**Product**

A six-axis industrial robot arm on its own pedestal, with a vacuum gripper, for moving furniture panels.

**Who needs it and why**

- Furniture plants lift panels by hand between stacks and edge-banding lines. The work is heavy and sets the line's pace.
- The plant runs the robot and pays for its repairs. Its own fitters do the work.

**Goals**

- Payload of 120 kg on the tool face, gripper included, at a reach of 3.9 m to the wrist centre.
- Panels up to 900 N, held flat or on edge. Some are smaller than the gripper.
- Pick and place flat panels from 150 mm to 1.6 m above the floor, out to 3.4 m from the pedestal's centre.
- Work all round the pedestal with no dead sector, and present any edge of a panel.
- Swing a full load half a turn at full reach within 3.5 s.
- Place within ±1 mm, and keep its programs after a repair.

**Constraints**

- 1,000 robots a year.
- Floor fixing within 1.35 × 1.35 m, on concrete.
- At most 2.4 t with pedestal and gripper.
- Supplies: 400 V from a separate cabinet and air at 6 bar, both along the floor.
- Wood dust, 5 to 40 °C, two shifts a day.
- Safety to ISO 10218-1. If power or air fails, neither arm nor panel may drop.
- The plant's other tools must fit: 125 mm pitch circle of ISO 9409-1 with M10 screws, a 10 mm pin and a 63 mm centring spigot.

**Upkeep**

- Any drive motor can be changed from outside, without taking the arm apart.
- Bearings and seals are standard sizes.
- Few different spares.

**Cost**

A premium machine. Uptime and repair cost weigh more than the purchase price, but price still counts.

# The design

**What the stacks ask of the arm**

The gripper's cups end 703 mm from the wrist centre. To pick flat panels between 150 mm and 1.6 m, the wrist must work between 0.85 and 2.30 m. The shoulder belongs near the middle of that band, and a 960 mm pedestal with a shoulder 590 above it puts it at 1,550.

With a panel on edge, the load's centre lies about 0.65 m ahead of the wrist. The wrist then holds 120 × 9.81 × 0.65 = 770 N·m. The elbow carries 2.9 kN·m from the load alone.

**A shoulder out in front**

The shoulder stands 750 mm ahead of the turning axis. Links of 1,350 and 1,800 then give the 3.9 m. With the shoulder on the axis, the links must be 750 longer, which adds 120 × 9.81 × 0.75 = 880 N·m at the shoulder before their own weight. The long column also has room for a balancing cylinder along its side.

**Holding up the link arm**

I estimate the link arm, arm and wrist at 160, 220 and 100 kg. Stretched out level, they and the load ask a little over 11 kN·m of the shoulder. The gear and motor there are rated at 7.0.

A counterweight 0.6 m behind the shoulder would need about 1,000 kg to take 6 kN·m, which breaks the mass limit. A hydraulic cylinder with a nitrogen accumulator does it instead. Its 50 bore and 28 rod leave 1,348 mm², so 170 to 220 bar pulls with 23 to 30 kN. On the level arm its lever is 225 mm, which gives 6 kN·m.

The lever shrinks as the link goes lower. The worst place is 30° to 45° below level, where about 6 kN·m is left for the motor.

**Turning more than once round**

No dead sector means more than 360°, so the base turns ±185°. A motor on the axis would force the cables into a loop outside. I set it beside the axis, driving a 21:144 gear pair and a hollow reducer, and the leads pass through an 88 mm bore.

A fixed stop cannot allow more than one turn. A finger under the column therefore pushes a slider along a short track onto a buffer. It meets the slider about 280 mm from the axis, where the drive's peak of 9,000 N·m makes 32 kN. The finger, 56 × 20 in section, should bear 120 kN without set.

**Three drives through one forearm**

Three motors at the wrist would be simplest, but each weighs 10.5 kg. Two of them sit behind the elbow instead, where they help to balance the forearm. The third sits inside the arm's front end.

The price is two long shafts at up to 6,900 rpm. They are 25 mm thick with a steady bearing near the middle. I estimate whirling at about 9,000 rpm, still to be tested.

The A4 reducer carries everything ahead of it. Its bearings stand 75 mm apart and bear 6,400 N·m of tilt, against an estimated 5,400 at the elbow's peak.

**Torque, joint by joint**

Two motor types serve six axes, which keeps the spares few. The main motor gives 32 N·m at stall and 96 at peak, the wrist motor 8 and 24. With 85 % efficiency:

- A2 is the tightest: 7,000 / (267 × 0.85) = 31 N·m rated, and 77 at its 17,500 peak.
- A3, at 252:1, needs 23 for its rated 4,900 N·m. The load takes 2.9 kN·m of that, which leaves 2.0 for the forearm's own weight.
- A1, at 260:1, needs 41 for its 9,000 peak.
- A4 and A5 need about 5 for 1,000 N·m, against the 770 worked out above.
- A6, at 153:1, needs 4.6 for 600 N·m. The motor could hold a 900 N panel 0.67 m off its axis, but the cups, on average 165 mm from it, slip at about 5,600 × 0.5 × 0.165 = 460 N·m: heavy panels must be gripped near their middle.

**Iron, plate and gears**

Base frame, column, link arm, arm and wrist neck are ductile iron, sand-cast with cores. Weldments would need many curved seams, and would distort before machining. Die-casting tools for pieces this large cannot pay back at 1,000 a year. Walls are 11 in the column, 12 in the link arm and 8 in the arm, the first two thicker where openings weaken them. Draft and 3 mm of machining stock come with the process. The extension, swing frame and covers are cast in A356 aluminium, since they ride far out.

The pedestal is a 700 × 10 steel tube between two plates, with eight ribs. An emergency stop may tilt it with an estimated 49 kN·m, about three times the load at rest. That is 13 MPa in the tube and about 12 kN on the worst of 16 M20 anchors. Thin skins hide the cables.

Pinions and spur wheels are case-hardened 16MnCr5, hobbed; the mitre gears are bought. The main motors and the reducers of A2 and A3 sit in ground seats with 0.02 of play, so the pinions run true among their gears. Gear rooms run in oil behind lip seals and O-rings, which also keep dust out.

**Holding a panel**

Eight 125 mm cups are 117 mm wide inside the lip, and I count on 113: π/4 × 0.113² × 70,000 × 8 = 5.6 kN at 0.7 bar. With friction of 0.5, a panel on edge is held three times over at rest. At 120°/s a flat one pulls sideways with 92 × 2.09² × 3.9 = 1.6 kN against 2.4, under the usual twofold margin, so the controller keeps A1 to 70°/s with panels. One on edge, 4.6 m out, is then pulled off with 92 × 1.22² × 4.6 = 0.6 kN, while its weight and A1's ramp of 1.8 rad/s² shear it with 1.2 against (5.6 − 0.6) × 0.5 = 2.5. Each cup has its own valve, so a small panel need not cover them all. A check valve keeps the vacuum if the air fails.

**Cables and hoses**

The power and resolver harness runs in a 40 mm conduit inside the link arm. The tool's lines run outside in a 70 mm hose, then in a 30 mm conduit along a rail above the forearm. A spring reel draws the conduit back. Its slack allows one whole turn of A4 and A6 together, so the cell's limits are set to that.

**Building and repairing it**

The pedestal is welded, machined and anchored. The column takes the A1 gear unit, then the base frame, and both are set on the pedestal. Link arm, balancer and arm follow. The wrist is built on a bench and held by eight long M10 screws. Splines let it slide off while the long shafts stay in the arm. Hand, gripper and hoses come last.

Each axis has a gauge that feels a notch in the next link, so a fitter can restore its zero after a repair. The brakes sit in the motors, so the arm must be propped before one is taken off.

**Check against the brief**

- Payload and reach: the links give 3,900 mm. Rated torque covers the load at rest on A2, but A3 has little to spare and isn't shown: the forearm's own moment must be summed from its weighed parts against the 2.0 kN·m left. If it is more, A3 needs a larger reducer. To be tested.
- 900 N panels: not yet shown within 120 kg. The panel is 92 kg, and with plain plates the gripper would be about 30, together 122. Pockets 8 deep are therefore milled into the inner faces of its deck and suction plates. They take out 1,290 cm³, which at 2.7 g is 3.5 kg. That makes 118.5 together, and leaves 1.5 for a vacuum tank. That is too close for an estimate, so the gripper must be weighed with its tank. With a heavier tank this is missed again, and the plates must be lightened further.
- Panels smaller than the gripper: the cups that they miss can be shut off, but the grip falls with each. To be tested.
- Working heights: met, out to 0.75 + √(3.15² − 0.75²) = 3.8 m at both ends, against 3.4.
- All round, any edge: met, with 370° at the base and one turn at the tool.
- Half turn in 3.5 s: about 2.7 s, or 180/70 + 0.68 = 3.3 s with a panel. An inertia near 5,000 kg·m² takes 1.16 s to reach 120°/s, and as long to stop. To be tested.
- ±1 mm, two shifts, dust and temperature: to be tested.
- Programs kept after a repair: the gauges restore each zero. How closely is to be tested.
- Floor fixing: met, 1,200 square against 1,350.
- Mass: estimated at 2,115 kg, within the limit of 2,400. To be weighed.
- Supplies and tool face: met. Power and air enter through an opening at the pedestal's foot, and the flange has M10 threads on a 125 mm circle, a 10 mm pin hole and a 63 mm centring seat.
- ISO 10218-1: not shown. The A1 track is too short for a stretched arm at top speed, which carries about 11 kJ (½ × 5,000 × 2.09²). The controller's safe monitoring therefore slows A1 from 70° before its ends, as 2.09² / (2 × 1.8) = 1.2 rad, and a struck stop is renewed. The performance level of that monitoring has still to be worked out.
- Power or air failure: met for A2 and A3 at rest, not shown for the wrist, missed for the panel. The main motors have 60 N·m brakes, so A2 holds 60 × 267 = 16 kN·m against 6, or against a little over 11 if the balancer has also lost its pressure. Brakes of 40 would hold 10.7, and the arm might sink. A3 holds 60 × 252 = 15 against 4.9. The wrist motors' brakes have no rating yet: A4 and A5 need at least 770 / (3.5 × 66) = 3.3 N·m, and A6 460 / 153 = 3.0. Shut in a swing, the A1 brake gives up to 60 × 260 / 0.85 = 18 kN·m, twice the drive's peak. The reducer must bear that, and at full reach a panel on edge is sheared with 1.8 kN against 2.5; drawn in, the arm stops harder. Both are to be worked out and tested, and if either fails, A1 needs a softer brake. The A3 brake gives up to 60 × 252 / 0.85 = 17.8 kN·m, against a peak of 12.25. Less the 4.9 at rest, 12.9 are left to stop an estimated 1,050 kg·m² at 12.3 rad/s². A panel on edge is then sheared with 92 × (9.81 + 2.45 × 12.3) = 3.7 kN against 2.8, and may slip. A4's bearings are tilted with 1.85 + 3.55 × 12.9 / 7.35 = 8.1 kN·m against 6.4. The motor's own inertia takes a part of this off; whether enough must be worked out and tested before release. If not, A3 needs a weaker brake, or A4 larger bearings and the gripper more grip. Without current each valve keeps its position, as a cup that opened beside a small panel would let air in. How long the vacuum lasts without air or power is to be tested, and a vacuum tank, sized by that test, must cover the set-down.
- Motors from outside: missed for A6, whose motor comes out only with the wrist. The other five meet it. May the buyer's fitters draw the wrist off for it?
- Standard bearings and seals: met outside the reducers, which are exchanged as units.
- Few spares: met for the motors, with two types for six axes, or more if A1 or A3 needs a weaker brake. Missed for the reducers, which are of six types. Would the buyer let us stock these?
- Cost: not costed.

**The panel can still drop**

The model that follows has no vacuum tank yet. The tank's volume waits for the test, and its place in the gripper for the volume. Both hold up the release, and so do the rating of the wrist's brakes and the test of A3's.

design.py (build123d, millimetres) builds the pieces and their assembly, and ends with product, the parts list, where each made piece names the folder of its shop programs. Part 1 of 6:

FILE: design.py
"""Six-axis shelf robot, 120 kg at 3.9 m, on a round pedestal, with a vacuum gripper for furniture panels."""

import math
from bisect import bisect
from functools import cache
from itertools import accumulate
from typing import NamedTuple

from build123d import *


# ---------------------------------------------------------------- kinds of size

class Holes(NamedTuple):
    """Like holes in a face whose normal points out of the metal."""
    at: Plane
    spots: list
    d: float
    depth: float
    kind: str = "drill"  # or "tap", "ream"
    through: bool = False
    sink: tuple = ()  # counterbore: diameter, depth
    fine: float = 0  # the pitch, if it is not the coarse one

    @property
    def pitch(self):
        return self.fine or PITCH[self.d]

    def places(self, lift=0.0):
        return [Location(self.at) * Pos(x, y, lift) for x, y in self.spots]


class Seat(NamedTuple):
    """A round machined face or bore. Its floor lies in the plane, and has metal outside the diameter core."""
    at: Plane
    d: float
    height: float
    core: float = 0
    kind: str = "bore"  # or "fit" (with a lead-in), "face" (open all round), "spigot" (core stays standing)


class Flat(NamedTuple):
    """A pad that is milled flat."""
    at: Plane
    length: float
    width: float


class Slot(NamedTuple):
    """A slot through a plate, along the plane's x. Its width fits a dowel."""
    at: Plane
    length: float
    width: float
    depth: float


class Round(NamedTuple):
    """A turned shape from z = start: steps of (diameter, up to z), outside and inside."""
    start: float
    outside: list
    inside: list = []
    edge: float = 0.5


class Motor(NamedTuple):
    square: float
    length: float
    spigot: float
    circle: float
    screw: int
    flange: float
    shaft: int
    shaft_length: float
    plugs: tuple  # the threads of power and resolver
    grams: int


class MainReducer(NamedTuple):
    flange: float
    body: float
    case_circle: float
    case_screws: int
    output_circle: float
    output_screws: int
    hollow: float
    stretch: float  # of the lengths in RV
    module: float
    sun: int
    spur: int
    pins: int
    grams: int


class WristReducer(NamedTuple):
    flange: float
    body: float
    length: float
    flange_from: float
    flange_to: float
    case_circle: float
    case_screw: int
    output_circle: float
    output_screw: int
    pilot: float
    shaft: float
    bore: int
    bearing: float  # the width of each of its two main bearings
    tilt: int  # N m that they may bear
    ratio: int
    grams: int


def ring(circle, count, phase=0.0):
    return [(circle / 2 * math.cos(a), circle / 2 * math.sin(a)) for a in (math.radians(phase + 360 * k / count) for k in range(count))]


def grid(xs, ys):
    return [(x, y) for x in xs for y in ys]


def top(z, x=0, y=0):
    return Plane((x, y, z), (1, 0, 0), (0, 0, 1))


def under(z, x=0, y=0):
    return Plane((x, y, z), (1, 0, 0), (0, 0, -1))


def near(y, x=0, z=0):
    return Plane((x, y, z), (1, 0, 0), (0, -1, 0))


def far(y, x=0, z=0):
    return Plane((x, y, z), (1, 0, 0), (0, 1, 0))


def front(x, y=0, z=0):
    return Plane((x, y, z), (0, 0, -1), (1, 0, 0))


def rear(x, y=0, z=0):
    return Plane((x, y, z), (0, 0, 1), (-1, 0, 0))


def radial(at, radius, angle, along=0):
    """The plane that touches a cylinder about the normal of at."""
    return Plane(Location(at) * Rot(0, 0, angle) * Location(front(radius, 0, along)))


def swung(angle, at, x=0, z=0):
    """The plane turned by an angle from upright about an axis along y through x, z."""
    return Plane(Pos(x, 0, z) * Rot(0, angle, 0) * Location(at))


ONE = [(0, 0)]
ALONG_Y, ALONG_Z = (0, 1, 0), (0, 0, 1)
UP = (Align.CENTER, Align.CENTER, Align.MIN)

# ---------------------------------------------------------------- standards

PITCH = {3: 0.5, 4: 0.7, 5: 0.8, 6: 1, 8: 1.25, 10: 1.5, 12: 1.75, 16: 2, 20: 2.5, 24: 3}
CLEAR = {3: 3.4, 4: 4.5, 5: 5.5, 6: 6.6, 8: 9, 10: 11, 12: 13.5, 16: 17.5, 20: 22, 24: 25}  # ISO 273
CAP_HEAD = {3: (5.5, 2.5), 4: (7, 3), 5: (8.5, 4), 6: (10, 5), 8: (13, 6), 10: (16, 8), 12: (18, 10), 16: (24, 14)}  # ISO 4762: head, key
HEX_HEAD = {20: (30, 12.5), 24: (36, 15)}  # ISO 4017: flats, height
WASHER = {8: (8.4, 16, 1.6), 10: (10.5, 20, 2), 20: (21, 37, 3), 24: (25, 44, 4)}  # ISO 7089
CIRCLIP = {10: (9.6, 13.5, 1), 15: (14.3, 18, 1), 20: (19, 22.5, 1.2), 30: (28.6, 36, 1.5)}  # DIN 471 by shaft: groove, outside, thickness
KEY = {12: (4, 4, 2.5, 25), 15: (5, 5, 3, 12), 20: (6, 6, 3.5, 20), 24: (8, 7, 4, 20), 30: (8, 5, 3, 20), 32: (10, 8, 5, 28), 48: (8, 5, 3, 20)}  # DIN 6885 by shaft: width, height, seat depth, length; the hollow 30 and 48 take a low key
TIGHT, SLIP, BACKLASH = 0.02, 0.04, 0.1  # on a shaft's diameter; on a tooth
SNUG, SPIGOT_PLAY = 0.012, 0.02  # a bearing ring's interference; a motor's or reducer's play in its seat, which keeps a sun pinion within 0.02 of its gears' centre
FLANGE_PLAY = 0.2  # of a spigot in a milled seat that centres no sun pinion; a single mesh takes up the 0.1 in its backlash
FINE, HOB_D = 1.5, 56  # the pitch of ports, plugs and glands; the hob that needs room to run out
STOCK, DRAFT, LEAD = 3, 2, 0.8  # castings' machining stock and draft; lead-in of fitting bores
SHIM, SPOT_FACE = 0.5, (26, 3)  # a mitre gear's shim, chosen to set its mesh; the seat of an M16 head in a cast face

# ---------------------------------------------------------------- axes and pose

PEDESTAL_H = 960
SHOULDER_X, SHOULDER_Z = 750, 590
LINK_L, ELBOW_DROP, FOREARM_L, HAND_L = 1350, 41, 1800, 215
POSE = {"A1": 71.5, "A2": -106.5, "A3": 144, "A4": 0, "A5": 52.5, "A6": 18.5}  # as the controller counts
RANGE = {"A1": (-185, 185), "A2": (-120, 70), "A3": (-120, 155), "A4": (-350, 350), "A5": (-125, 125), "A6": (-350, 350)}
MASTERING = {"A1": 90, "A2": -45, "A3": 24}  # where a gauge's pin drops into its notch; A4 to A6 at 0

BASE = Pos(0, 0, PEDESTAL_H)
COLUMN = BASE * Rot(0, 0, 90 - POSE["A1"])
LINK = COLUMN * Pos(SHOULDER_X, 0, SHOULDER_Z) * Rot(0, 90 + POSE["A2"], 0)
ARM = LINK * Pos(0, 0, LINK_L) * Rot(0, POSE["A3"] - 90, 0)
FORE = ARM * Location(front(0, 0, -ELBOW_DROP))  # z runs along A4
WRIST = ARM * Pos(FOREARM_L, 0, -ELBOW_DROP)
HAND = WRIST * Rot(0, POSE["A5"], 0)
TOOL = HAND * Location(front(HAND_L)) * Rot(0, 0, POSE["A6"])
GRIPPER = TOOL * Rot(0, 180, 0)

# ---------------------------------------------------------------- motors and reducers

MAIN_MOTOR = Motor(192, 246, 180, 215, 12, 14, 32, 50, (40, 23), 26000)
WRIST_MOTOR = Motor(126, 228, 110, 130, 8, 10, 24, 40, (23, 23), 10500)
MOTOR_CORNER, MOTOR_CAP, SOCKET_PITCH = 12, (28, 7), 45  # the cap covers the shaft's rear end, where the release tool goes on: diameter, height
A1_GEAR = MainReducer(490, 440, 465, 24, 360, 18, 106, 1.2, 2, 75, 63, 44, 135000)
A2_GEAR = MainReducer(395, 350, 372, 24, 230, 18, 50, 1.2, 1.5, 21, 93, 60, 96000)
A3_GEAR = MainReducer(325, 284, 304, 24, 210, 18, 50, 1, 1.5, 17, 82, 52, 54000)
RV = {"case": (10, 105), "flange": (30, 60), "seal": (10, 20), "bearings": (20, 85), "bearing": 15, "discs": (40, 60), "disc": 20, "back": 110, "gear": (115, 135)}  # behind the output face
RV_PIN, RV_THROW, RV_CAM, RV_JOURNAL, WRIST_THROW = 8, 1.6, 50, 30, 0.8
BIG_WRIST_GEAR = WristReducer(222, 180, 72, 22, 40, 202, 8, 118, 10, 98, 62, 48, 14, 3300, -66, 11500)  # A5
# A4 carries forearm, hand and load 855 from the flange: 1850 Nm of tilt at rest and 5400 at A3's peak. Its tapered roller bearings are 25 wide and 75 apart
A4_GEAR = BIG_WRIST_GEAR._replace(length=112, flange_from=62, flange_to=80, bearing=25, tilt=6400, grams=17500)
SMALL_WRIST_GEAR = WristReducer(168, 130, 48, 18, 30, 152, 6, 84, 8, 68, 40, 15, 10, 1200, -153, 4600)  # A6
BLIND_THREADS = {A4_GEAR: 27, SMALL_WRIST_GEAR: 14}  # the output threads' depth where the carrier is a wall of the oil room
WRIST_SEAL_AT = under(-4.3)  # the output seal's back
SOCKET_D, SOCKET_FROM, SOCKET_KEYWAY = 48, 6, 44  # of the main pinions, from the motor's flange
PLUG = {23: (1, 28, 44), 40: (1.5, 46, 78)}  # circular plugs by thread: pitch, diameter, length
PINION_SEAL = (SOCKET_D, 62, 8)  # DIN 3760
# Reducer and motor seats are wider than the largest boring head, so they are circular-milled, and those of the motors and of A2 and A3 then ground in line

# ---------------------------------------------------------------- pedestal

FLOOR_W, FLOOR_T, FLOOR_CORNER = 1200, 30, 85
ANCHORS = [*ring(1114, 4), *ring(1114, 4, 26), *ring(1114, 4, 64), *grid((-490, 490), (-490, 490))]
ANCHOR_HOLES = Holes(top(FLOOR_T), ANCHORS, CLEAR[20], FLOOR_T, through=True)
SKIN_R, SKIN_T, SKIN_H, SKIN_SEAM, SKIN_GAP = 525, 2, 935, 254.5, 0.5  # seam and half its gap in degrees
SKIN_NOTCH, SKIN_DOOR = (4, 100), (44, 56, 110)  # degrees from the seam, and height
SKIN_SCREWS, SKIN_SCREW_Z = (22, 90, 158), 910
TOP_T, TOP_BORE, TOP_SKIM = 40, 420, 1
TOP_NOTCH = (-122, -490, 110, 130)  # cable way: x, y, width, length
CORE_D, CORE_T, CORE_H = 700, 10, PEDESTAL_H + TOP_SKIM - TOP_T - FLOOR_T
RIB_T, RIB_FOOT, RIB_HEAD, RIBS = 10, 100, 160, 8
RIB_TOE = (SKIN_R - SKIN_T - 2 - CORE_D / 2, 30)  # backs the skin's lower edge against a kick: reach, height
FOOT_BOLTS = [(sx * x, sy * y) for x, y in ((368, 282), (282, 368)) for sx, sy in grid((-1, 1), (-1, 1))]
FOOT_PINS = [(-325, -325), (325, 325)]
FOOT_R, FOOT_PAD = 458, (72, 176)
FEET = [Rot(0, 0, 45 + 90 * k) * Pos(FOOT_R, 0, 0) for k in range(4)]
TOP_SEATS = [Seat(Plane(foot), 200, TOP_SKIM) for foot in FEET]
TOP_BOLT_HOLES = Holes(top(0), FOOT_BOLTS, 24, TOP_T - TOP_SKIM, "tap", True)
TOP_PIN_HOLES = Holes(top(0), FOOT_PINS, 20, TOP_T - TOP_SKIM, "ream", True)
TOP_TOOLING_HOLES = Holes(top(TOP_SKIM), ring(560, 4), 9, TOP_T, through=True)
TOP_RIM_HOLES = [Holes(radial(top(FLOOR_T + SKIN_SCREW_Z - PEDESTAL_H), SKIN_R - SKIN_T, SKIN_SEAM + half + a), ONE, 5, 12, "tap") for half in (0, 180) for a in SKIN_SCREWS]

# ---------------------------------------------------------------- base frame and connector box

A1_Z = 228  # the reducer's output face
BASE_RELIEF, BASE_FOOT_T = 5, 30
BASE_FOOT = [(392, 150), (415, 215), (415, 295)]  # an eighth of the outline
BASE_ROWS = [(BASE_FOOT_T, 385, 425), (208, 351, 378), (228, 300, 318)]  # z, half across the sides, half across the corners
BASE_ROOM = [(-60, 362, 402), (BASE_RELIEF, 366, 406), (BASE_FOOT_T, 365, 405), (184, 336, 364), (202, 296, 312)]  # walls and roof bear 49 kNm of tilt
BASE_WINDOW = (215, 78, 158)  # width, height, z
BASE_RING, BASE_RING_Z = (310, 420), 198  # under the reducer
BASE_LEAN = math.degrees(math.atan2(BASE_ROWS[0][1] - BASE_ROWS[1][1], BASE_ROWS[1][0] - BASE_ROWS[0][0]))
BOX_AT = Pos(0, -BASE_ROWS[0][1], BASE_FOOT_T) * Rot(90 - BASE_LEAN, 0, 0)  # x across, y up the rear face, z out of it
BOX_W, BOX_FROM, BOX_TO, BOX_DEPTH, BOX_T, BOX_BEND = 320, 8, 284, 96, 2, 2
BOX_PORT = (150, 70, 85)  # cable way: width, height, y
ENTRY_W, ENTRY_H, BOX_RETURN, BOX_SEAM = 140, 60, 14, 0.2  # the box's grommet, its end walls' flanges and its corner seams
ENTRY_LEADS = [(-50, 12), (-32, 12), (-14, 7), (8, 26), (32, 14), (51, 14)]  # x, diameter
GASKET_T, GASKET_SQUEEZED = 2, 1.7
PANEL_W, PANEL_H, PANEL_T, PANEL_Y = 364, 324, 4, 124
PANEL_AT = BOX_AT * Pos(0, PANEL_Y, BOX_DEPTH + GASKET_SQUEEZED)
PANEL_SCREWS = grid((-172, 172), (-100, 20, 145))
MOTOR_PLUG, WRIST_PLUG, DATA_PLUG = (-122, 78, 43, 120), (-14, 84, 43, 73), (45, 84, 43, 73)  # x, y, width, length: sizes 24 B and 10 B, screwed at 130 x 32 and 83 x 32
SOCKET_SPOTS = {plug: grid((-16, 16), (-plug[3] / 2 - 5, plug[3] / 2 + 5)) for plug in (MOTOR_PLUG, WRIST_PLUG, DATA_PLUG)}
PANEL_BLANKS = [*grid((86, 132), (62, 112)), *grid((-68,), (62, 112)), *grid((46, 92, 138), (-96,)), (-104, -88), (132, 0)]
PANEL_GLANDS = [(-58, -10), (-34, -48), (-2, -96)]  # air, gripper signals, earth
PANEL_HOLE, CLINCH_HOLE, HOOD_EXIT = 25, 6.4, 58
SOCKET_HOLES = Holes(top(PANEL_T), [(plug[0] + x, plug[1] + y) for plug, spots in SOCKET_SPOTS.items() for x, y in spots], 4, PANEL_T, "tap", True)
GLAND_HOLES, GLAND_H = Holes(top(PANEL_T), PANEL_GLANDS, PANEL_HOLE, PANEL_T, "tap", True, fine=FINE), 24
PANEL_EARTH_HOLE, LUG_T = Holes(under(0, 110, -30), ONE, 4, PANEL_T, "tap", True), 1
BASE_SEATS = [Seat(top(A1_Z + 4), 440, STOCK + 1, 390, "face"), Seat(top(A1_Z), A1_GEAR.body - 34, 4, BASE_RING[0], "fit"),
              *(Seat(top(BASE_FOOT_T - 2, x, y), 48, 3, 20) for x, y in FOOT_BOLTS)]
BASE_FLATS = [Flat(Plane(foot * Rot(180, 0, 0)), *FOOT_PAD) for foot in FEET]
BASE_BOLT_HOLES = Holes(top(BASE_FOOT_T - 2), FOOT_BOLTS, CLEAR[24], BASE_FOOT_T - 2, through=True)
BASE_PIN_HOLES = Holes(top(BASE_FOOT_T), FOOT_PINS, 20, BASE_FOOT_T, "ream", True)
BASE_TOOLING_HOLES = Holes(top(BASE_FOOT_T), grid((-400, 400), (-235, 235)), 9, BASE_FOOT_T - BASE_RELIEF, through=True)
A1_OUTPUT_HOLES = Holes(under(BASE_RING_Z), ring(A1_GEAR.output_circle, A1_GEAR.output_screws), CLEAR[16], A1_Z - BASE_RING_Z, through=True, sink=SPOT_FACE)
BOX_HOLES = Holes(Plane(BOX_AT), grid((-110, 110), (35, 140)), 8, 21, "tap", True)
BASE_EARTH_HOLE = BOX_HOLES._replace(spots=[(110, BOX_PORT[2])])
# A1 turns more than once round, so its stop trails: the column's finger pushes a slider along a track onto a buffer, at 186 degrees either way.
# The finger bears 120 kN without set, over three times the drive's peak, and is bent at 190 kN, long before its screws shear at 370 kN.
# The track is too short to take the 11 kJ of a stretched arm at top speed: the controller's safe monitoring slows A1 toward its ends, and a stop that was struck is renewed.
TRACK_WALL, TRACK_TOP, TRACK_KERB = [(160, -330), (160, -254), (108, -280), (108, -317)], 299, (-246, 238)  # half the outline; its top; the kerb's y and top
TRACK_L, TRACK_W, TRACK_Y = 222, 61, -289.5
SLIDER_L, SLIDER_W, SLIDER_H, A1_BUFFER = 35, 60, 70, (30, 20, 8)  # the buffer's diameter, height and stud
SLIDER_TRAVEL = (TRACK_L - SLIDER_L) / 2 - A1_BUFFER[1]
FINGER_R, FINGER_W, FINGER_T, FINGER_ARC, STOP_COVER_T = 290, 56, 20, (221, 250, 51), 4  # the arc's radii and half its angle
FINGER_SPAN = 3  # screws on each side of the finger's middle one
A1_BUFFER_HOLES = [Holes(side(s * TRACK_L / 2, -295, 254), ONE, A1_BUFFER[2], 16, "tap") for side, s in ((front, -1), (rear, 1))]
TRACK_FLAT, STOP_COVER_HOLES = Flat(top(TRACK_TOP, 0, -292), 330, 86), Holes(top(TRACK_TOP), grid((-143, 143), (-312, -278)), 8, 16, "tap")

# ---------------------------------------------------------------- rotating column

# rows: x, bottom, top, far side, near side (both as -y), fullness (near, far)
COLUMN_ROWS = [(-410, 515, 691, -24, 222, (5, 2.6)), (-300, 500, 697, -46, 220, (5, 2.8)), (-200, 430, 701, -126, 214, (5, 3)), (-80, 382, 703, -198, 205, (4.5, 3.2)),
               (100, 372, 710, -220, 180, (4.5, 3.4)), (300, 372, 745, -216, 150, (4, 3.2)), (520, 372, 790, -196, 98, (4, 2.8)), (745, 372, 808, -168, 86, (4, 2.8)), (968, 372, 808, -156, 86, (4, 2.8))]
COLUMN_ENDS, COLUMN_WALL = (84, 218), 11
COLUMN_THICKER = {3: (0, 0, 0, 4), 4: (4, 5, 7, 5), 5: (4, 6, 9, 6)}  # by row: what its four walls gain inside, where the scoop opens the box
COLUMN_Z = A1_Z + RV["flange"][1] * A1_GEAR.stretch
A1_MODULE, A1_PINION, A1_WHEEL = 2, 21, 144
A1_MOTOR_X, A1_MOTOR_Z = A1_MODULE * (A1_PINION + A1_WHEEL) / 2, 500
A2_Y, MAIN_MOTOR_Y = -175, 60  # the reducer's output face; the flanges of the A2 and A3 motors
A2_FACE = A2_Y + RV["flange"][1] * A2_GEAR.stretch
SHOULDER = (SHOULDER_X, SHOULDER_Z)
COLUMN_FOOT = [(496, COLUMN_Z - STOCK), (496, 350), (476, 398), (420, 428), (330, 450)]  # diameter, z
A1_GEAR_ROOM = [(434, COLUMN_Z - 70), (434, 362), (420, 396), (300, 437)]
COLUMN_DRUM = [(400, A2_FACE - STOCK), (408, -60), (412, 0)]  # diameter, y
A2_GEAR_ROOM = [(340, A2_FACE - 60), (344, -43), (326, -43), (326, -8)]
MOTOR_PAD, MOTOR_POCKET = 244, 170
COLUMN_SCOOP = (-178, 316, -141, 535, 60)  # from x, to x, from y, from z, radius
COLUMN_WINDOW = [(-125, 585, 42), (10, 578, 52)]  # circles x, z, radius
COLUMN_POCKET = [(560, 560, 95), (*SHOULDER, 158)]
COLUMN_CABLE_WAY, COLUMN_GROMMET = near(-146, 400, 470), 60
TAIL_PAD = Flat(top(696, -326, -50), 36, 120)
PIVOT, PIVOT_FACE, PIVOT_DEPTH = (-328, 603), -238, 66
COLUMN_STOPS, STOP_R, STOP_W = (-51, 181), 236, 50  # degrees from upright
COLUMN_CLAMPS = [far(48, -308, 585), near(-256, -296, 476), near(-196, 286, 436)]
RDC_AT = under(446, -325, -22)
A1_SEAL_AT, A2_SEAL_AT, SEAL_CORE = under(456, A1_MOTOR_X), near(16, *SHOULDER), 44
COLUMN_SEATS = [
    Seat(under(COLUMN_Z), 500, STOCK + 1, 430, "face"), Seat(under(358), A1_GEAR.body, 358 - COLUMN_Z, 430, "fit"),
    Seat(A1_SEAL_AT, PINION_SEAL[1], 16, SEAL_CORE, "fit"), Seat(under(463, A1_MOTOR_X), 52, 7, SEAL_CORE),
    Seat(top(A1_MOTOR_Z, A1_MOTOR_X), MOTOR_PAD + 4, STOCK + 1, MOTOR_POCKET - 4, "face"), Seat(top(A1_MOTOR_Z), 150, STOCK + 1, 100, "face"),
    Seat(top(A1_MOTOR_Z - 6, A1_MOTOR_X), MAIN_MOTOR.spigot, 6, MOTOR_POCKET - 4, "fit"), Seat(top(A1_MOTOR_Z - 13), 120, 13, 104, "fit"),
    Seat(near(A2_FACE, *SHOULDER), 404, STOCK + 1, 338, "face"), Seat(near(-45, *SHOULDER), A2_GEAR.body, -45 - A2_FACE, 340, "fit"),
    Seat(A2_SEAL_AT, PINION_SEAL[1], 24, SEAL_CORE, "fit"), Seat(near(23, *SHOULDER), 52, 7, SEAL_CORE),
    Seat(near(PIVOT_FACE, *PIVOT), 124, STOCK + 1, 0, "face"), Seat(near(PIVOT_FACE + PIVOT_DEPTH, *PIVOT), 50, PIVOT_DEPTH, 0, "fit"),
    Seat(far(MAIN_MOTOR_Y, *SHOULDER), MOTOR_PAD + 4, STOCK + 1, MOTOR_POCKET - 4, "face"), Seat(far(MAIN_MOTOR_Y - 6, *SHOULDER), MAIN_MOTOR.spigot, 6, MOTOR_POCKET - 4, "fit"),
    Seat(COLUMN_CABLE_WAY.offset(-10), COLUMN_GROMMET, 10, COLUMN_GROMMET - 6)]
COLUMN_FLATS = [Flat(RDC_AT, 36, 84)]
MAIN_MOTOR_SPOTS = ring(MAIN_MOTOR.circle, 4, 45)
A1_CASE_HOLES = Holes(under(COLUMN_Z), ring(A1_GEAR.case_circle, A1_GEAR.case_screws), 12, 28, "tap")
A2_CASE_HOLES = Holes(near(A2_FACE, *SHOULDER), ring(A2_GEAR.case_circle, A2_GEAR.case_screws), 12, 28, "tap")
A1_MOTOR_HOLES = Holes(top(A1_MOTOR_Z, A1_MOTOR_X), MAIN_MOTOR_SPOTS, 12, 25, "tap")
A2_MOTOR_HOLES = Holes(far(MAIN_MOTOR_Y, *SHOULDER), MAIN_MOTOR_SPOTS, 12, 25, "tap")
RDC_HOLES = Holes(RDC_AT, [(0, -24), (0, 24)], 8, 16, "tap")
COLUMN_CLAMP_HOLES = [Holes(at, ONE, 10, 18, "tap") for at in COLUMN_CLAMPS]
TAIL_HOLES = Holes(TAIL_PAD.at.offset(STOCK + 1), [(0, -36), (0, 36)], 8, 22, "tap", True)
COLUMN_OIL_HOLES = [Holes(radial(near(-24, *SHOULDER), 218, a), ONE, 16, 58, "tap", True, fine=FINE) for a in (52.5, -52.5)]
# A1 is filled through its roof, up to the dipstick's mark at the middle of the motor's mesh, and drained through its carrier
A1_FILLER_HOLE, A1_OIL_LEVEL = Holes(top(COLUMN_FOOT[-1][1]), [(-110, -110)], 16, 22, "tap", True, fine=FINE), 422
A1_DRAIN_HOLE = Holes(top(0), ring(210, 1, 30), 16, 42, "tap", True, fine=FINE)
FINGER_HOLES = Holes(top(FINGER_T), [A1_CASE_HOLES.spots[k] for k in range(-FINGER_SPAN, FINGER_SPAN + 1)], CLEAR[12], FINGER_T, through=True)

# ---------------------------------------------------------------- A1 gearing

TUBE_RING_Z = A1_Z + 12
CABLE_TUBE = Round(A1_Z - 8, [(150, A1_Z), (A1_GEAR.hollow - SLIP, TUBE_RING_Z - 2), (A1_GEAR.hollow - 4.8, TUBE_RING_Z + 2), (A1_GEAR.hollow - SLIP, 366),
                              (100 + TIGHT / 2, 379), (99.6, 415), (100 + TIGHT / 2, 428), (96.5, 431.2), (99.6, 436), (95, 504)], [(88, 504)], 1)
TUBE_HOLES = Holes(under(CABLE_TUBE.start), ring(130, 4, 45), CLEAR[8], 8, through=True)
TUBE_THREADS = Holes(top(0), TUBE_HOLES.spots, 8, 16, "tap")
TUBE_BEARING, TUBE_SEAL = (100, 125, 13), (95, 120, 12)  # 61820; DIN 3760
SUN_TEETH, WHEEL_TEETH = (366, 390), (408, 428)
CENTRE_WHEEL = Round(SUN_TEETH[0], [(A1_GEAR.module * (A1_GEAR.sun + 2), SUN_TEETH[1]), (142, WHEEL_TEETH[0]), (A1_MODULE * (A1_WHEEL + 2), WHEEL_TEETH[1])],
                     [(TUBE_BEARING[1] - SNUG, SUN_TEETH[0] + 13), (119, WHEEL_TEETH[1] - 13), (TUBE_BEARING[1] - SNUG, WHEEL_TEETH[1])])
CENTRE_SPACER = Round(SUN_TEETH[0] + 13, [(108, WHEEL_TEETH[1] - 13)], [(100.2, WHEEL_TEETH[1] - 13)])  # takes the press's force from one inner ring to the other
WHEEL_DISH = Seat(under(WHEEL_TEETH[0] + 11), 260, 11, 156, "spigot")  # the sun's hob runs out here
MAIN_PINIONS = {"A1": (A1_MODULE, A1_PINION, 72, 93), "A2": (A2_GEAR.module, A2_GEAR.sun, 77, 98), "A3": (A3_GEAR.module, A3_GEAR.sun, 129, 151)}  # module, teeth, from, to

# ---------------------------------------------------------------- link arm

# rows: z, rear edge, front edge, outer face, inner face, fullness (inner, outer)
LINK_ROWS = [(-70, -262, 186, -332, -196, (5, 4)), (40, -268, 198, -350, -194, (5, 4)), (140, -226, 194, -371, -194, (5, 3.6)), (260, -184, 174, -390, -197, (4.5, 3.3)),
             (420, -152, 150, -404, -202, (4, 3.2)), (600, -131, 132, -404, -205, (4, 3.2)), (800, -122, 122, -388, -207, (4, 3.2)), (1000, -126, 126, -358, -208, (4, 3.4)),
             (1200, -148, 148, -320, -208, (4.5, 4.5)), (1345, -160, 160, -300, -208, (5, 4.5)), (1510, -160, 160, -296, -208, (5, 4.5))]
LINK_PARTING, LINK_HEAD, LINK_WALL, LINK_ROOM_END = -252, 160, 12, 1212
LINK_THICKER = {0: (56, 24, 0, 3), 1: (56, 24, 0, 3), 2: (50, 22, 0, 12), 3: (12, 8, 0, 6)}  # by row: what its four walls gain inside, where the arch opens the box
LINK_CROWN = 1.18  # the sections run out this much further, and are cut off by the flat outer face with its two creases
A3_Y = -205
LINK_DISC, LINK_DISC_Y = 372, -210
LINK_ARCH = [(-330, -90), (-330, 10), (-200, 10), (-128, 62), (-70, 134), (70, 134), (140, 60), (158, -40), (230, -40), (230, -90)]
LINK_RECESS, LINK_RECESS_Y = [(0, LINK_L - 120, 46), (0, LINK_L, 127)], -240
ROD_PIN, EAR_D, EAR_FROM, EAR_TO = (-235, 25), 116, -190, -338
EAR = [(*ROD_PIN, EAR_D / 2), (-136, 170, 62)]
LINK_SLOPE = [(-450, 170), (-360, 112), (-268, 88), (-216, -30), (-216, -100), (-450, -100)]  # of the front wall, y and z: cut back where the harness passes at A2's far end
BALANCER_Y, EYE_T = -262, 38
EYE_SLOT = [(-420, 150), (-300, 150), (-180, 80), (-120, 60), (-120, -100), (-420, -100)]
EYE_SLOT_FILLET = 18  # where the slot ends in the rear wall
LINK_BOSSES = [Plane((x, -408, z), (-1, 0, 0), (0, -1, 0)) for x, z in grid((-52, 52), (432, 582))]
LINK_CLAMPS = [near(-388, -5, 197), near(-388, 22, 1060)]
LINK_BUFFER_LUG, LINK_SIDE_LUG = far(-126, 0, STOP_R), far(-206, -134, 1180)
BUFFER = (38, 26, 10)  # diameter, height, stud
ARM_BUFFER_ANGLE, ARM_BUFFER_R, ARM_BUFFER_W = 66, 202, 96
LINK_STOPS = [swung(ARM_BUFFER_ANGLE + end + 3 * s - 90, far(-162, s * ((ARM_BUFFER_W + STOP_W) / 2 + BUFFER[1]), ARM_BUFFER_R), z=LINK_L) for s, end in zip((-1, 1), RANGE["A3"])]  # 3 degrees past the range
LINK_SEATS = [
    Seat(far(A2_Y + 4), LINK_DISC + 4, STOCK + 1, 300, "face"), Seat(far(A2_Y), A2_GEAR.body - 34, 4, 176, "fit"),
    Seat(far(A3_Y + 4, 0, LINK_L), 290, STOCK + 1, 236, "face"), Seat(far(A3_Y, 0, LINK_L), A3_GEAR.body - 34, 4, 156, "fit"),
    Seat(near(-318, *ROD_PIN), 72, 42), Seat(near(-214, *ROD_PIN), 40, 104, 0, "fit")]
A2_OUTPUT_HOLES = Holes(near(LINK_DISC_Y), ring(A2_GEAR.output_circle, A2_GEAR.output_screws), CLEAR[16], A2_Y - LINK_DISC_Y, through=True, sink=SPOT_FACE)
A3_OUTPUT_HOLES = Holes(near(LINK_RECESS_Y, 0, LINK_L), ring(A3_GEAR.output_circle, A3_GEAR.output_screws), CLEAR[16], A3_Y - LINK_RECESS_Y, through=True, sink=SPOT_FACE)
ROD_PIN_HOLE = Holes(near(-214, *ROD_PIN), ONE, 10, 24, "tap", True)
LINK_BOSS_HOLES = [Holes(at, ONE, 10, 24, "tap", True) for at in LINK_BOSSES]
LINK_CLAMP_HOLES = [Holes(LINK_CLAMPS[0], ONE, 10, 24, "tap", True), Holes(LINK_CLAMPS[1], ONE, 10, 18, "tap")]
LINK_EARTH_HOLE = Holes(near(LINK_DISC_Y, -56, 52), ONE, 8, 14, "tap")  # beside the harness clip, where the rod never comes
HARNESS_HOLE, HARNESS_D, HARNESS_REACH = Holes(near(LINK_DISC_Y, 4, 60), ONE, 8, 14, "tap"), 40, 112  # the conduit runs outside the plane of the rod's bellows

# ---------------------------------------------------------------- counterbalancer: z runs from the pivot to the rod's pin

PIN_IN_COLUMN = (COLUMN.inverse() * LINK * Pos(ROD_PIN[0], 0, ROD_PIN[1])).position
BALANCER_L = math.hypot(PIN_IN_COLUMN.X - PIVOT[0], PIN_IN_COLUMN.Z - PIVOT[1])
BALANCER = COLUMN * Pos(PIVOT[0], BALANCER_Y, PIVOT[1]) * Rot(0, math.degrees(math.atan2(PIN_IN_COLUMN.X - PIVOT[0], PIN_IN_COLUMN.Z - PIVOT[1])), 0)
ROD = BALANCER * Pos(0, 0, BALANCER_L) * Rot(0, 180, 0)  # z runs back from the rod's pin
EYE_D, EYE_SHANK, EYE_L, EYE_BEARING = 110, 52, 85, (40, 68, EYE_T)  # SL04 5008
EYE_SEAT = Seat(top(-EYE_T / 2), EYE_BEARING[1] - TIGHT, EYE_T, 0, "fit")
EYE_HOLE = Holes(front(EYE_L), ONE, 24, 34, "tap")
# Oil at 170 to 220 bar pulls the rod in with 23 to 30 kN, and so bears 6 of the 11.2 kNm that the level arm asks of A2.
BORE_D, ROD_D, BARREL_THREAD, BARREL_NOSE, NOSE_RING_Z = 50, 28, 60, 56, 604  # M60 x 2
BARREL = Round(98, [(BARREL_THREAD, 118), (57, 123), (63, 567), (57, 572), (BARREL_THREAD, 594), (BARREL_NOSE - 2 * SLIP, 612)], [(BORE_D, 612)], 1)
CYLINDER_CAP = Round(EYE_L - 29, [(24, EYE_L - 5), (19.5, EYE_L), (76, 120)], [(0, BARREL.start), (61, BARREL.start + 6), (BARREL_THREAD, 120)], 1)
CAP_VENT = Holes(top(BARREL.start), [(0, 22)], 4, BARREL.start - EYE_L, through=True)
ROD_GROOVES = {"guide": (33, 636.5, 9.7), "step seal": (38.7, 649, 4.2), "seal": (36, 657, 6.3), "wiper": (36, 667, 5)}  # ISO 10766, 7425-2, 5597, 6195: diameter, from, width
PISTON_GROOVES = {"seal": (40, 4, 9), "guide": (45, 17, 9.7)}
CYLINDER_HEAD = Round(570, [(88, 652), (54, 676)], [(BARREL_THREAD, 591), (61, 597), (BARREL_NOSE, NOSE_RING_Z - 2), (BARREL_NOSE + 4.8, NOSE_RING_Z + 2), (BARREL_NOSE, 612),
                                                    (42, 634), *(step for d, z, width in ROD_GROOVES.values() for step in ((ROD_D + 0.4, z), (d, z + width))), (ROD_D + 0.4, 676)], 1)
PORT_Z, HEAD_FLAT = 623, 40
HEAD_FLATS = [Flat(rear(-HEAD_FLAT, 0, 611), 84, 40), Flat(front(HEAD_FLAT, 0, 611), 84, 40)]
HEAD_PORTS = [Holes(rear(-HEAD_FLAT, 0, PORT_Z), ONE, 20, 22, "tap", True, fine=FINE), Holes(front(HEAD_FLAT, 0, PORT_Z), ONE, 12, 21, "tap", True, fine=FINE)]
MANIFOLD = Round(-16, [(HEAD_PORTS[0].d, 10), (17.7, 13), (56, 124)], [], 1)
MANIFOLD_WAY = Holes(under(MANIFOLD.start), ONE, 10, 118)
MANIFOLD_AT = BALANCER * Location(HEAD_PORTS[0].at)
ACCUMULATOR_PORT, GAUGE_PORT = Holes(rear(-23, 0, 98), ONE, 22, 20, "tap", fine=FINE), Holes(near(-23, 0, 36), ONE, 12, 17, "tap", fine=FINE)  # ISO 9974
MANIFOLD_FLATS = [Flat(rear(-23, 0, 62), 126, 36), Flat(Plane((0, -23, 62), (0, 0, 1), (0, -1, 0)), 126, 36)]
# Set screws lock the eyes, the cap and the head, with the accumulator on top
EYE_LOCK = Holes(near(-EYE_SHANK / 2, EYE_L - 16), ONE, 6, 14, "tap", True)
CAP_LOCK, HEAD_LOCK = (Holes(radial(top(z), d / 2, 270), ONE, 6, (d - BARREL_THREAD) / 2, "tap", True) for z, d in ((112, 76), (582, 88)))
ACCUMULATOR_D, ACCUMULATOR_L = 164, 325
PISTON_FROM, PISTON_L = 708, 30
PISTON_ROD = Round(EYE_L - 29, [(24, EYE_L - 5), (19.5, EYE_L - 1), (20.5, EYE_L), (ROD_D - 0.06, PISTON_FROM), (17, PISTON_FROM + 1), (16, PISTON_FROM + 5), (20, PISTON_FROM + 28)], [], 1)  # both shoulders lead the seals on
# The piston's hub fits the ground rod with a gap of 0.03. Its closed groove holds an O-ring, and a back-up ring on the side of the thread
HUB_D, HUB_L, HUB_GROOVE, HUB_CORD, BACK_UP_T = 38, 12, (31, -8, 4.2), 2, 1.4  # the groove's diameter, from, width
PISTON = Round(-HUB_L, [(HUB_D, 0), *(step for d, z, width in PISTON_GROOVES.values() for step in ((BORE_D - 0.5, z), (d, z + width))), (BORE_D - 0.5, PISTON_L)],
               [(ROD_D, HUB_GROOVE[1]), (HUB_GROOVE[0], sum(HUB_GROOVE[1:])), (ROD_D, 0), (0, PISTON_L)], 1)
BELLOWS_FROM, BELLOWS_TO, BELLOWS_D, BELLOWS_FOLDS = 656, BALANCER_L - EYE_L - 1, (62, 32), 24  # 60 long when shut and 580 when open; the rod's stroke is 466
PISTON_HOLE = Holes(top(PISTON_L), ONE, 20, PISTON_L, "tap", True)
PIVOT_STUD = Round(4 - PIVOT_DEPTH, [(50 + 3 * TIGHT, 0), (54, 5), (40 + TIGHT, 5 + EYE_T)])
STUD_HOLES = Holes(top(5 + EYE_T), [(0, -11), (0, 11)], 8, 18, "tap")
RETAINER_D, RETAINER_T = 50, 5
ROD_PIN_SHAPE = Round(-102, [(40 - TIGHT, 0), (54, 8)], [(11, -4), (18, 8)])

# ---------------------------------------------------------------- arm

ARM_REAR, ARM_FRONT, ARM_D, ARM_WALL = -192, 960, 236, 8
# rows: x, bottom, top, far side, near side (both as -y), fullness
ARM_ROWS = [(ARM_REAR - 2 * STOCK, -208, 134, -92, 92, (6, 6)), (0, -194, 152, -104, 104, (4.5, 4.5)), (200, -179, 124, -108, 108, (3.2, 3.2)),
            (440, -161, 83, -112, 112, (2.4, 2.4)), (720, -160, 78, -118, 118, (2.05, 2.05)), (ARM_FRONT + 2 * STOCK, -160, 78, -118, 118, (2.05, 2.05))]
A3_FACE = A3_Y + RV["flange"][1] * A3_GEAR.stretch
ARM_DRUM = [(328, A3_FACE - STOCK), (332, -112), (338, 0)]  # diameter, y
A3_GEAR_ROOM = [(274, A3_FACE - 60), (279, A3_FACE), (279, -65)]
ARM_MOTOR_POCKET = 268
WRIST_MODULE, WRIST_PINION, A4_WHEEL = 2, 18, 63
SHAFT_OFFSET = WRIST_MODULE * (WRIST_PINION + A4_WHEEL) / 2
SHAFT_Z = (SHAFT_OFFSET - ELBOW_DROP, -SHAFT_OFFSET - ELBOW_DROP)
ARM_FLANGE_T, ARM_MOUTH, END_STOCK = 40, 172, 4.5
STEADY_X, STEADY_T, STEADY_MOUTH, STEADY_BEARING = 352, 18, 48, (25, 42 - SLIP / 2, 9)  # 61905: keeps the connecting shafts well under their whirling speed
STEADY_HOLES = Holes(rear(STEADY_X - 4, 0, -ELBOW_DROP), ring(2 * SHAFT_OFFSET, 2), round(STEADY_BEARING[1]), STEADY_T, "ream", True)
ARM_CABLE_WAY = far(112, 540, -ELBOW_DROP)
ARM_BUFFER_LUG = swung(ARM_BUFFER_ANGLE, near(-192, 0, ARM_BUFFER_R))
ARM_EAR = swung(169, near(-136, 0, 220))
ARM_EAR_HOLE = Holes(ARM_EAR, [(0, 28)], 12, 20, "tap")
REAR_PAD, MIDDLE_PAD, FRONT_PAD = top(160, -156), top(100, 450), top(86, 900)
ARM_FLATS = [Flat(REAR_PAD, 64, 76), Flat(MIDDLE_PAD, 150, 110), Flat(FRONT_PAD, 104, 76)]
A3_SEAL_AT = near(-35)
ARM_SEATS = [
    Seat(near(A3_FACE), 332, STOCK + 1, 274, "face"), Seat(near(-67), A3_GEAR.body, -67 - A3_FACE, 274, "fit"), Seat(A3_SEAL_AT, PINION_SEAL[1], 30, 0, "fit"), Seat(A3_SEAL_AT.offset(-7), 52, 7),
    Seat(far(MAIN_MOTOR_Y), ARM_MOTOR_POCKET - 3, STOCK + 1, MOTOR_POCKET - 4), Seat(far(MAIN_MOTOR_Y - 6), MAIN_MOTOR.spigot, 6, MOTOR_POCKET - 4, "fit"),
    Seat(ARM_CABLE_WAY, 60, 8), Seat(ARM_CABLE_WAY.offset(-14), 40, 14),
    *(Seat(rear(ARM_REAR + 6, 0, z), WRIST_MOTOR.spigot, 6, 90, "fit") for z in SHAFT_Z)]
ARM_ENDS = [Flat(rear(ARM_REAR, 0, -24), 380, 190), Flat(front(ARM_FRONT, 0, -ELBOW_DROP), 250, 244)]
WRIST_MOTOR_SPOTS = ring(WRIST_MOTOR.circle, 4, 45)
WRIST_DOWEL_ANGLE, WRIST_DOWEL = 45, (8, 20)  # a round pin and a diamond pin locate each face of the drive housing; the diamond is relieved along the line between them
WRIST_BOLTS, WRIST_DOWELS = [*ring(206, 4, 30), *ring(206, 4, 60)], ring(206, 2, WRIST_DOWEL_ANGLE)
A3_CASE_HOLES = Holes(near(A3_FACE), ring(A3_GEAR.case_circle, A3_GEAR.case_screws), 12, 24, "tap")
A3_MOTOR_HOLES = Holes(far(MAIN_MOTOR_Y), MAIN_MOTOR_SPOTS, 12, 22, "tap", True)
REAR_MOTOR_HOLES = [Holes(rear(ARM_REAR, 0, z), WRIST_MOTOR_SPOTS, 8, 18, "tap", True) for z in SHAFT_Z]
ARM_FRONT_HOLES = Holes(front(ARM_FRONT, 0, -ELBOW_DROP), WRIST_BOLTS, 10, 28, "tap")
ARM_DOWEL_HOLES = Holes(ARM_FRONT_HOLES.at, WRIST_DOWELS, 8, ARM_FLANGE_T, "ream", True)
REAR_PAD_HOLES = Holes(REAR_PAD, [(-16, -12), (16, -12)], 8, 14, "tap")
FRONT_PAD_HOLES = Holes(FRONT_PAD, [(-36, -12), (4, -12)], 8, 19, "tap", True)
JUNCTION_HOLES = Holes(MIDDLE_PAD, [(-55, 38), (55, 38)], 6, 12, "tap")
ARM_CLAMP_HOLE = Holes(MIDDLE_PAD, [(50, -32)], 10, 18, "tap")
ARM_OIL_HOLES = [Holes(radial(near(-80), 167.5, a), ONE, 16, 31, "tap", True, fine=FINE) for a in (82.5, 112.5)]

# ---------------------------------------------------------------- wrist: z or x runs along A4

DRIVE_T, GEAR_HOUSING_T, EXTENSION_L, EXTENSION_D = 75, 105, 360, 186
GEAR_HOUSING_X = ARM_FRONT + DRIVE_T
A4_X = GEAR_HOUSING_X + GEAR_HOUSING_T + A4_GEAR.flange_to
NECK_X = A4_X + EXTENSION_L - FOREARM_L
PINION_BEARING, WHEEL_BEARING, SLEEVE_BEARING, NEEDLE_BEARING = (20, 42, 12), (40, 62 - SLIP / 2, 12), (30, 55, 13), (15, 21, 12)  # 6004, 61908, 6006, HK 1512
CROSS_BEARING, IDLER_BEARING, CHEEK_BEARING = (15, 32 - SLIP / 2, 9), (10, 30, 9), (70, 90, 10)  # 6002, 6200, 61814
# Each fast bearing of the A6 train is a C3 type with one ring pressed and the other sliding, and so keeps about 0.008 of clearance.
PINION_ENDS = [(-SHAFT_OFFSET, 0), (SHAFT_OFFSET, -24)]  # A4 and A5: across, and along from the arm's front face
PINION_BEARINGS, PINION_TEETH, PINION_NEEDLE = (30, 54), (104, 124), 128
WRIST_PINION_SEAL, COUPLING_SEAL, SLEEVE_SEAL = (25, 47, 7), (15, 26, 7), (30, 47, 7)  # DIN 3760

# The pinions end in greased splines that slide in the connecting shafts' sleeves, so the shafts stay in the arm when the wrist is drawn off
SPLINE, SPLINE_TEETH, SPLINE_TIP, SPLINE_NECK = (1, 18), (-10, 15), 19.8, (15, 26)  # module, teeth; from, to. DIN 5480 W 20 x 1 has stub teeth and the hob cuts full ones
WRIST_PINION_SHAPE = Round(SPLINE_TEETH[0], [(SPLINE_TIP, SPLINE_TEETH[1]), SPLINE_NECK, (20 + SNUG, 28.7), (CIRCLIP[20][0], 30), (20 + SNUG, 66), (WRIST_PINION_SEAL[0], PINION_TEETH[0]),
                                             (WRIST_MODULE * (WRIST_PINION + 2), PINION_TEETH[1]), (NEEDLE_BEARING[0], 140)])  # the needles' track is h5
PINION_COUPLING = Round(-41, [(32, SPLINE_TEETH[1])], [(20 - SNUG, -15), (12, SPLINE_TEETH[0] - 1), (16.4, SPLINE_TEETH[1])])  # the shaft stops on its web, and the pinion floats 1 from it
JAW_D, JAW_HUB, JAW_GAP = 55, 30, 18  # backlash-free jaw coupling, size 24
MOTOR_KEY_TOP = WRIST_MOTOR.shaft / 2 + KEY[WRIST_MOTOR.shaft][1] - KEY[WRIST_MOTOR.shaft][2]
HUB_LOCK, HUB_SCREW_L = Holes(front(JAW_D / 2, 0, -JAW_HUB / 2), ONE, 5, JAW_D / 2 - MOTOR_KEY_TOP, "tap", True), 10  # a set screw on the key holds the hub on a hot motor shaft
HUB_WEB, A6_HUB_BORE, SHAFT_START = 3, 12, WRIST_MOTOR.shaft_length + JAW_GAP  # a connecting shaft stops on its hub's web, the A6 hub on its shaft's shoulder; the hubs start so far from the motor's flange
CONNECTING_SHAFTS = [Round(ARM_REAR + SHAFT_START + HUB_WEB, [(20 + SNUG, ARM_REAR + 90), (STEADY_BEARING[0] - 0.3, STEADY_X), (STEADY_BEARING[0] + SNUG, ARM_FRONT + end + PINION_COUPLING.start - 2),
                                                              (20 + SNUG, ARM_FRONT + end + PINION_COUPLING.inside[0][1])], edge=0.3)
                     for _, end in PINION_ENDS]  # the steady bearing is pressed on flush with its step, and floats in the arm
SPACER_T, JAW_ROOM = 52, 62  # the A6 motor stands on a spacer, which makes room for its jaw coupling
A6_MOTOR_X = ARM_FRONT - SPACER_T
MOTOR_SPACER = Round(-SPACER_T, [(172, 20 - SPACER_T), (WRIST_MOTOR.spigot - SPIGOT_PLAY, 6)], [(WRIST_MOTOR.spigot, 6 - SPACER_T), (JAW_ROOM, 6)], 1)
SPACER_HOLES = Holes(under(6 - SPACER_T), ring(86, 4, 45), CLEAR[8], SPACER_T, through=True, sink=(14.5, 9))
SPACER_THREADS = Holes(under(6), SPACER_HOLES.spots, 8, 20, "tap")
DRIVE_HOUSING = Round(0, [(ARM_D, DRIVE_T)], [(WRIST_MOTOR.spigot, 6), (JAW_ROOM, 38), (18, 42), (COUPLING_SEAL[1], 50), (56, DRIVE_T - 12.5), (round(WHEEL_BEARING[1]), DRIVE_T)], 1)
DRIVE_SEATS = [seat for x, end in PINION_ENDS for seat in (
    Seat(under(end + 42, x), PINION_BEARING[1] - SNUG, end + 42, 0, "fit"), Seat(top(DRIVE_T - 8, x), WRIST_PINION_SEAL[1], 8, 0, "fit"),
    Seat(top(end + PINION_BEARINGS[1], x), PINION_BEARING[1] - SNUG, DRIVE_T - 8 - end - PINION_BEARINGS[1], 0, "fit"), Seat(top(end + 41, x), 36, 13))]
DRIVE_HOLES = [Holes(top(DRIVE_T), WRIST_BOLTS, CLEAR[10], DRIVE_T, through=True), Holes(top(DRIVE_T), WRIST_DOWELS, 8, 11, "ream"), Holes(under(0), [(x, -y) for x, y in WRIST_DOWELS], 8, 11, "ream")]
A6_MOTOR_HOLES = Holes(under(-SPACER_T), WRIST_MOTOR_SPOTS, 8, 20, "tap", True)
GEAR_HOUSING = Round(0, [(ARM_D, GEAR_HOUSING_T)], [(134, GEAR_HOUSING_T - 34), (A4_GEAR.body, GEAR_HOUSING_T)], 1)
GEAR_SEATS = [seat for x, end in PINION_ENDS for seat in (Seat(under(end + 52, x), 46, end + 52), Seat(under(end + 67, x), NEEDLE_BEARING[1], 15, 0, "fit"))]
GEAR_BOLT_HOLES = Holes(top(GEAR_HOUSING_T), WRIST_BOLTS, CLEAR[10], GEAR_HOUSING_T, through=True)  # these bolts bear on the reducer's flange, so the wrist comes off whole
TIE_HOLES = Holes(under(0), WRIST_DOWELS, CLEAR[8], DRIVE_T, through=True, sink=(14.5, 9))
TIE_THREADS = Holes(under(0), TIE_HOLES.spots, 8, 18, "tap")
GEAR_DOWEL_HOLES = DRIVE_HOLES[2]
A4_CASE_HOLES = Holes(top(GEAR_HOUSING_T), ring(A4_GEAR.case_circle, 12, 15), 8, 20, "tap")
GEAR_OIL_HOLES = [Holes(radial(top(30), ARM_D / 2, a), ONE, 16, 53, "tap", True, fine=FINE) for a in (90, 270)]
WHEEL_D = WRIST_MODULE * (A4_WHEEL + 2)
A5_TEETH, A4_TEETH = (6, 24), (30, 48)  # from the gear housing's rear face
A5_WHEEL_SHAPE = Round(-12, [(40 + TIGHT / 2, 0), (46, A5_TEETH[0]), (WHEEL_D, A5_TEETH[1])], [(30, A5_TEETH[1])])  # both fits are light, as the thin hub passes them on to its bearing
A4_WHEEL_SHAPE, A4_WHEEL_KEY = Round(A4_TEETH[0], [(WHEEL_D, A4_TEETH[1]), (56, 73), (48 + TIGHT, 120)], [(38, 120)]), 100
EXTENSION_SEAL, EXTENSION_SEAL_Z = (30, 72, 10), 8  # on the A5 tube, ahead of the reducer: it shuts the oil room inside and outside the A4 input
EXTENSION = Round(-3, [(A4_GEAR.pilot - SLIP, 0), (EXTENSION_D, EXTENSION_L)], [(EXTENSION_SEAL[1], EXTENSION_SEAL_Z), (66, 40), (140, EXTENSION_L)])
PILOT_RINGS, PILOT_GROOVE_Z = {A4_GEAR: (82, 3), SMALL_WRIST_GEAR: (52, 3)}, EXTENSION.start - 2.3  # an O-ring in the floor of the carrier's pilot seals on the spigot of extension or tool flange
EXTENSION_WAIST = [(178, 56), (178, EXTENSION_L - 56)]
EXTENSION_ROOM = [(146, 23), (160, 33), (160, EXTENSION_L - 50), (134, EXTENSION_L - 32)]
A4_OUTPUT_HOLES = Holes(under(0), ring(A4_GEAR.output_circle, 8, 22.5), CLEAR[10], 20, through=True)
EXTENSION_FLOOR = Seat(top(A4_OUTPUT_HOLES.depth), 142, STOCK)
EXTENSION_HOLES = Holes(top(EXTENSION_L), ring(162, 16), 8, 22, "tap")
BIG_BEVEL, SMALL_BEVEL = (2.5, 32, 14, 30, 33, 65, 46), (2, 20, 8, 15, 15, 31, 28)  # module, teeth, face, bore, front and back from the apex, hub
BIG_SHIM, SMALL_SHIM = (30.1, 38, SHIM), (15.1, 21, SHIM)
SLEEVE_X = FOREARM_L + NECK_X - 5  # the neck's rear face
SLEEVE_L = FOREARM_L - BIG_BEVEL[5] - SHIM - SLEEVE_X
BEARING_SLEEVE = Round(-6, [(124, 0), (94 - SLIP, 26), (64, SLEEVE_L)], [(SLEEVE_BEARING[1] - SNUG, 7), (SLEEVE_SEAL[1], 15), (42, SLEEVE_L - 13), (SLEEVE_BEARING[1] - SNUG, SLEEVE_L)])
SHAFT_BEARING, THRUST_CAGE, THRUST_WASHER = (15, 24 - SLIP / 2, 5), (15.1, 28, 2), (15.1, 28, 2.75)  # 61802, and AXK 1528 between two LS 1528, locate the A6 shaft in the tube
A5_TUBE_D, A5_TUBE_RELIEF = 30.015, 29.7  # m5 at its seats
A5_TUBE_FROM, A5_TUBE_TO = GEAR_HOUSING_X - 22, FOREARM_L - SMALL_BEVEL[5] - SHIM - 2 * THRUST_WASHER[2] - THRUST_CAGE[2]  # its tail holds the 61802 behind the wheel's hub
TUBE_NEEDLES = (A5_TUBE_TO - 13, A5_TUBE_TO - 140)  # the second lifts that shaft's whirling speed over its 5600 rpm
TUBE_CLIPS = (GEAR_HOUSING_X + A5_TEETH[1], SLEEVE_X + BEARING_SLEEVE.start - CIRCLIP[30][2])  # the wheel stops on the first, the tube itself on the second
A5_TUBE = Round(A5_TUBE_FROM, [(A5_TUBE_RELIEF, GEAR_HOUSING_X + A5_WHEEL_SHAPE.start), (A5_TUBE_D, TUBE_CLIPS[0]), (CIRCLIP[30][0], TUBE_CLIPS[0] + 1.6), (A5_TUBE_D, A4_X + 20),
                               (A5_TUBE_RELIEF, TUBE_CLIPS[1] - 0.1), (CIRCLIP[30][0], TUBE_CLIPS[1] + 1.5),
                               (A5_TUBE_D, SLEEVE_X + 18), (A5_TUBE_RELIEF, SLEEVE_X + SLEEVE_L - 14), (A5_TUBE_D, A5_TUBE_TO)],
                [(round(SHAFT_BEARING[1]), A5_TUBE_FROM + SHAFT_BEARING[2]), (20, TUBE_NEEDLES[1] - 2), (NEEDLE_BEARING[1], A5_TUBE_TO)])
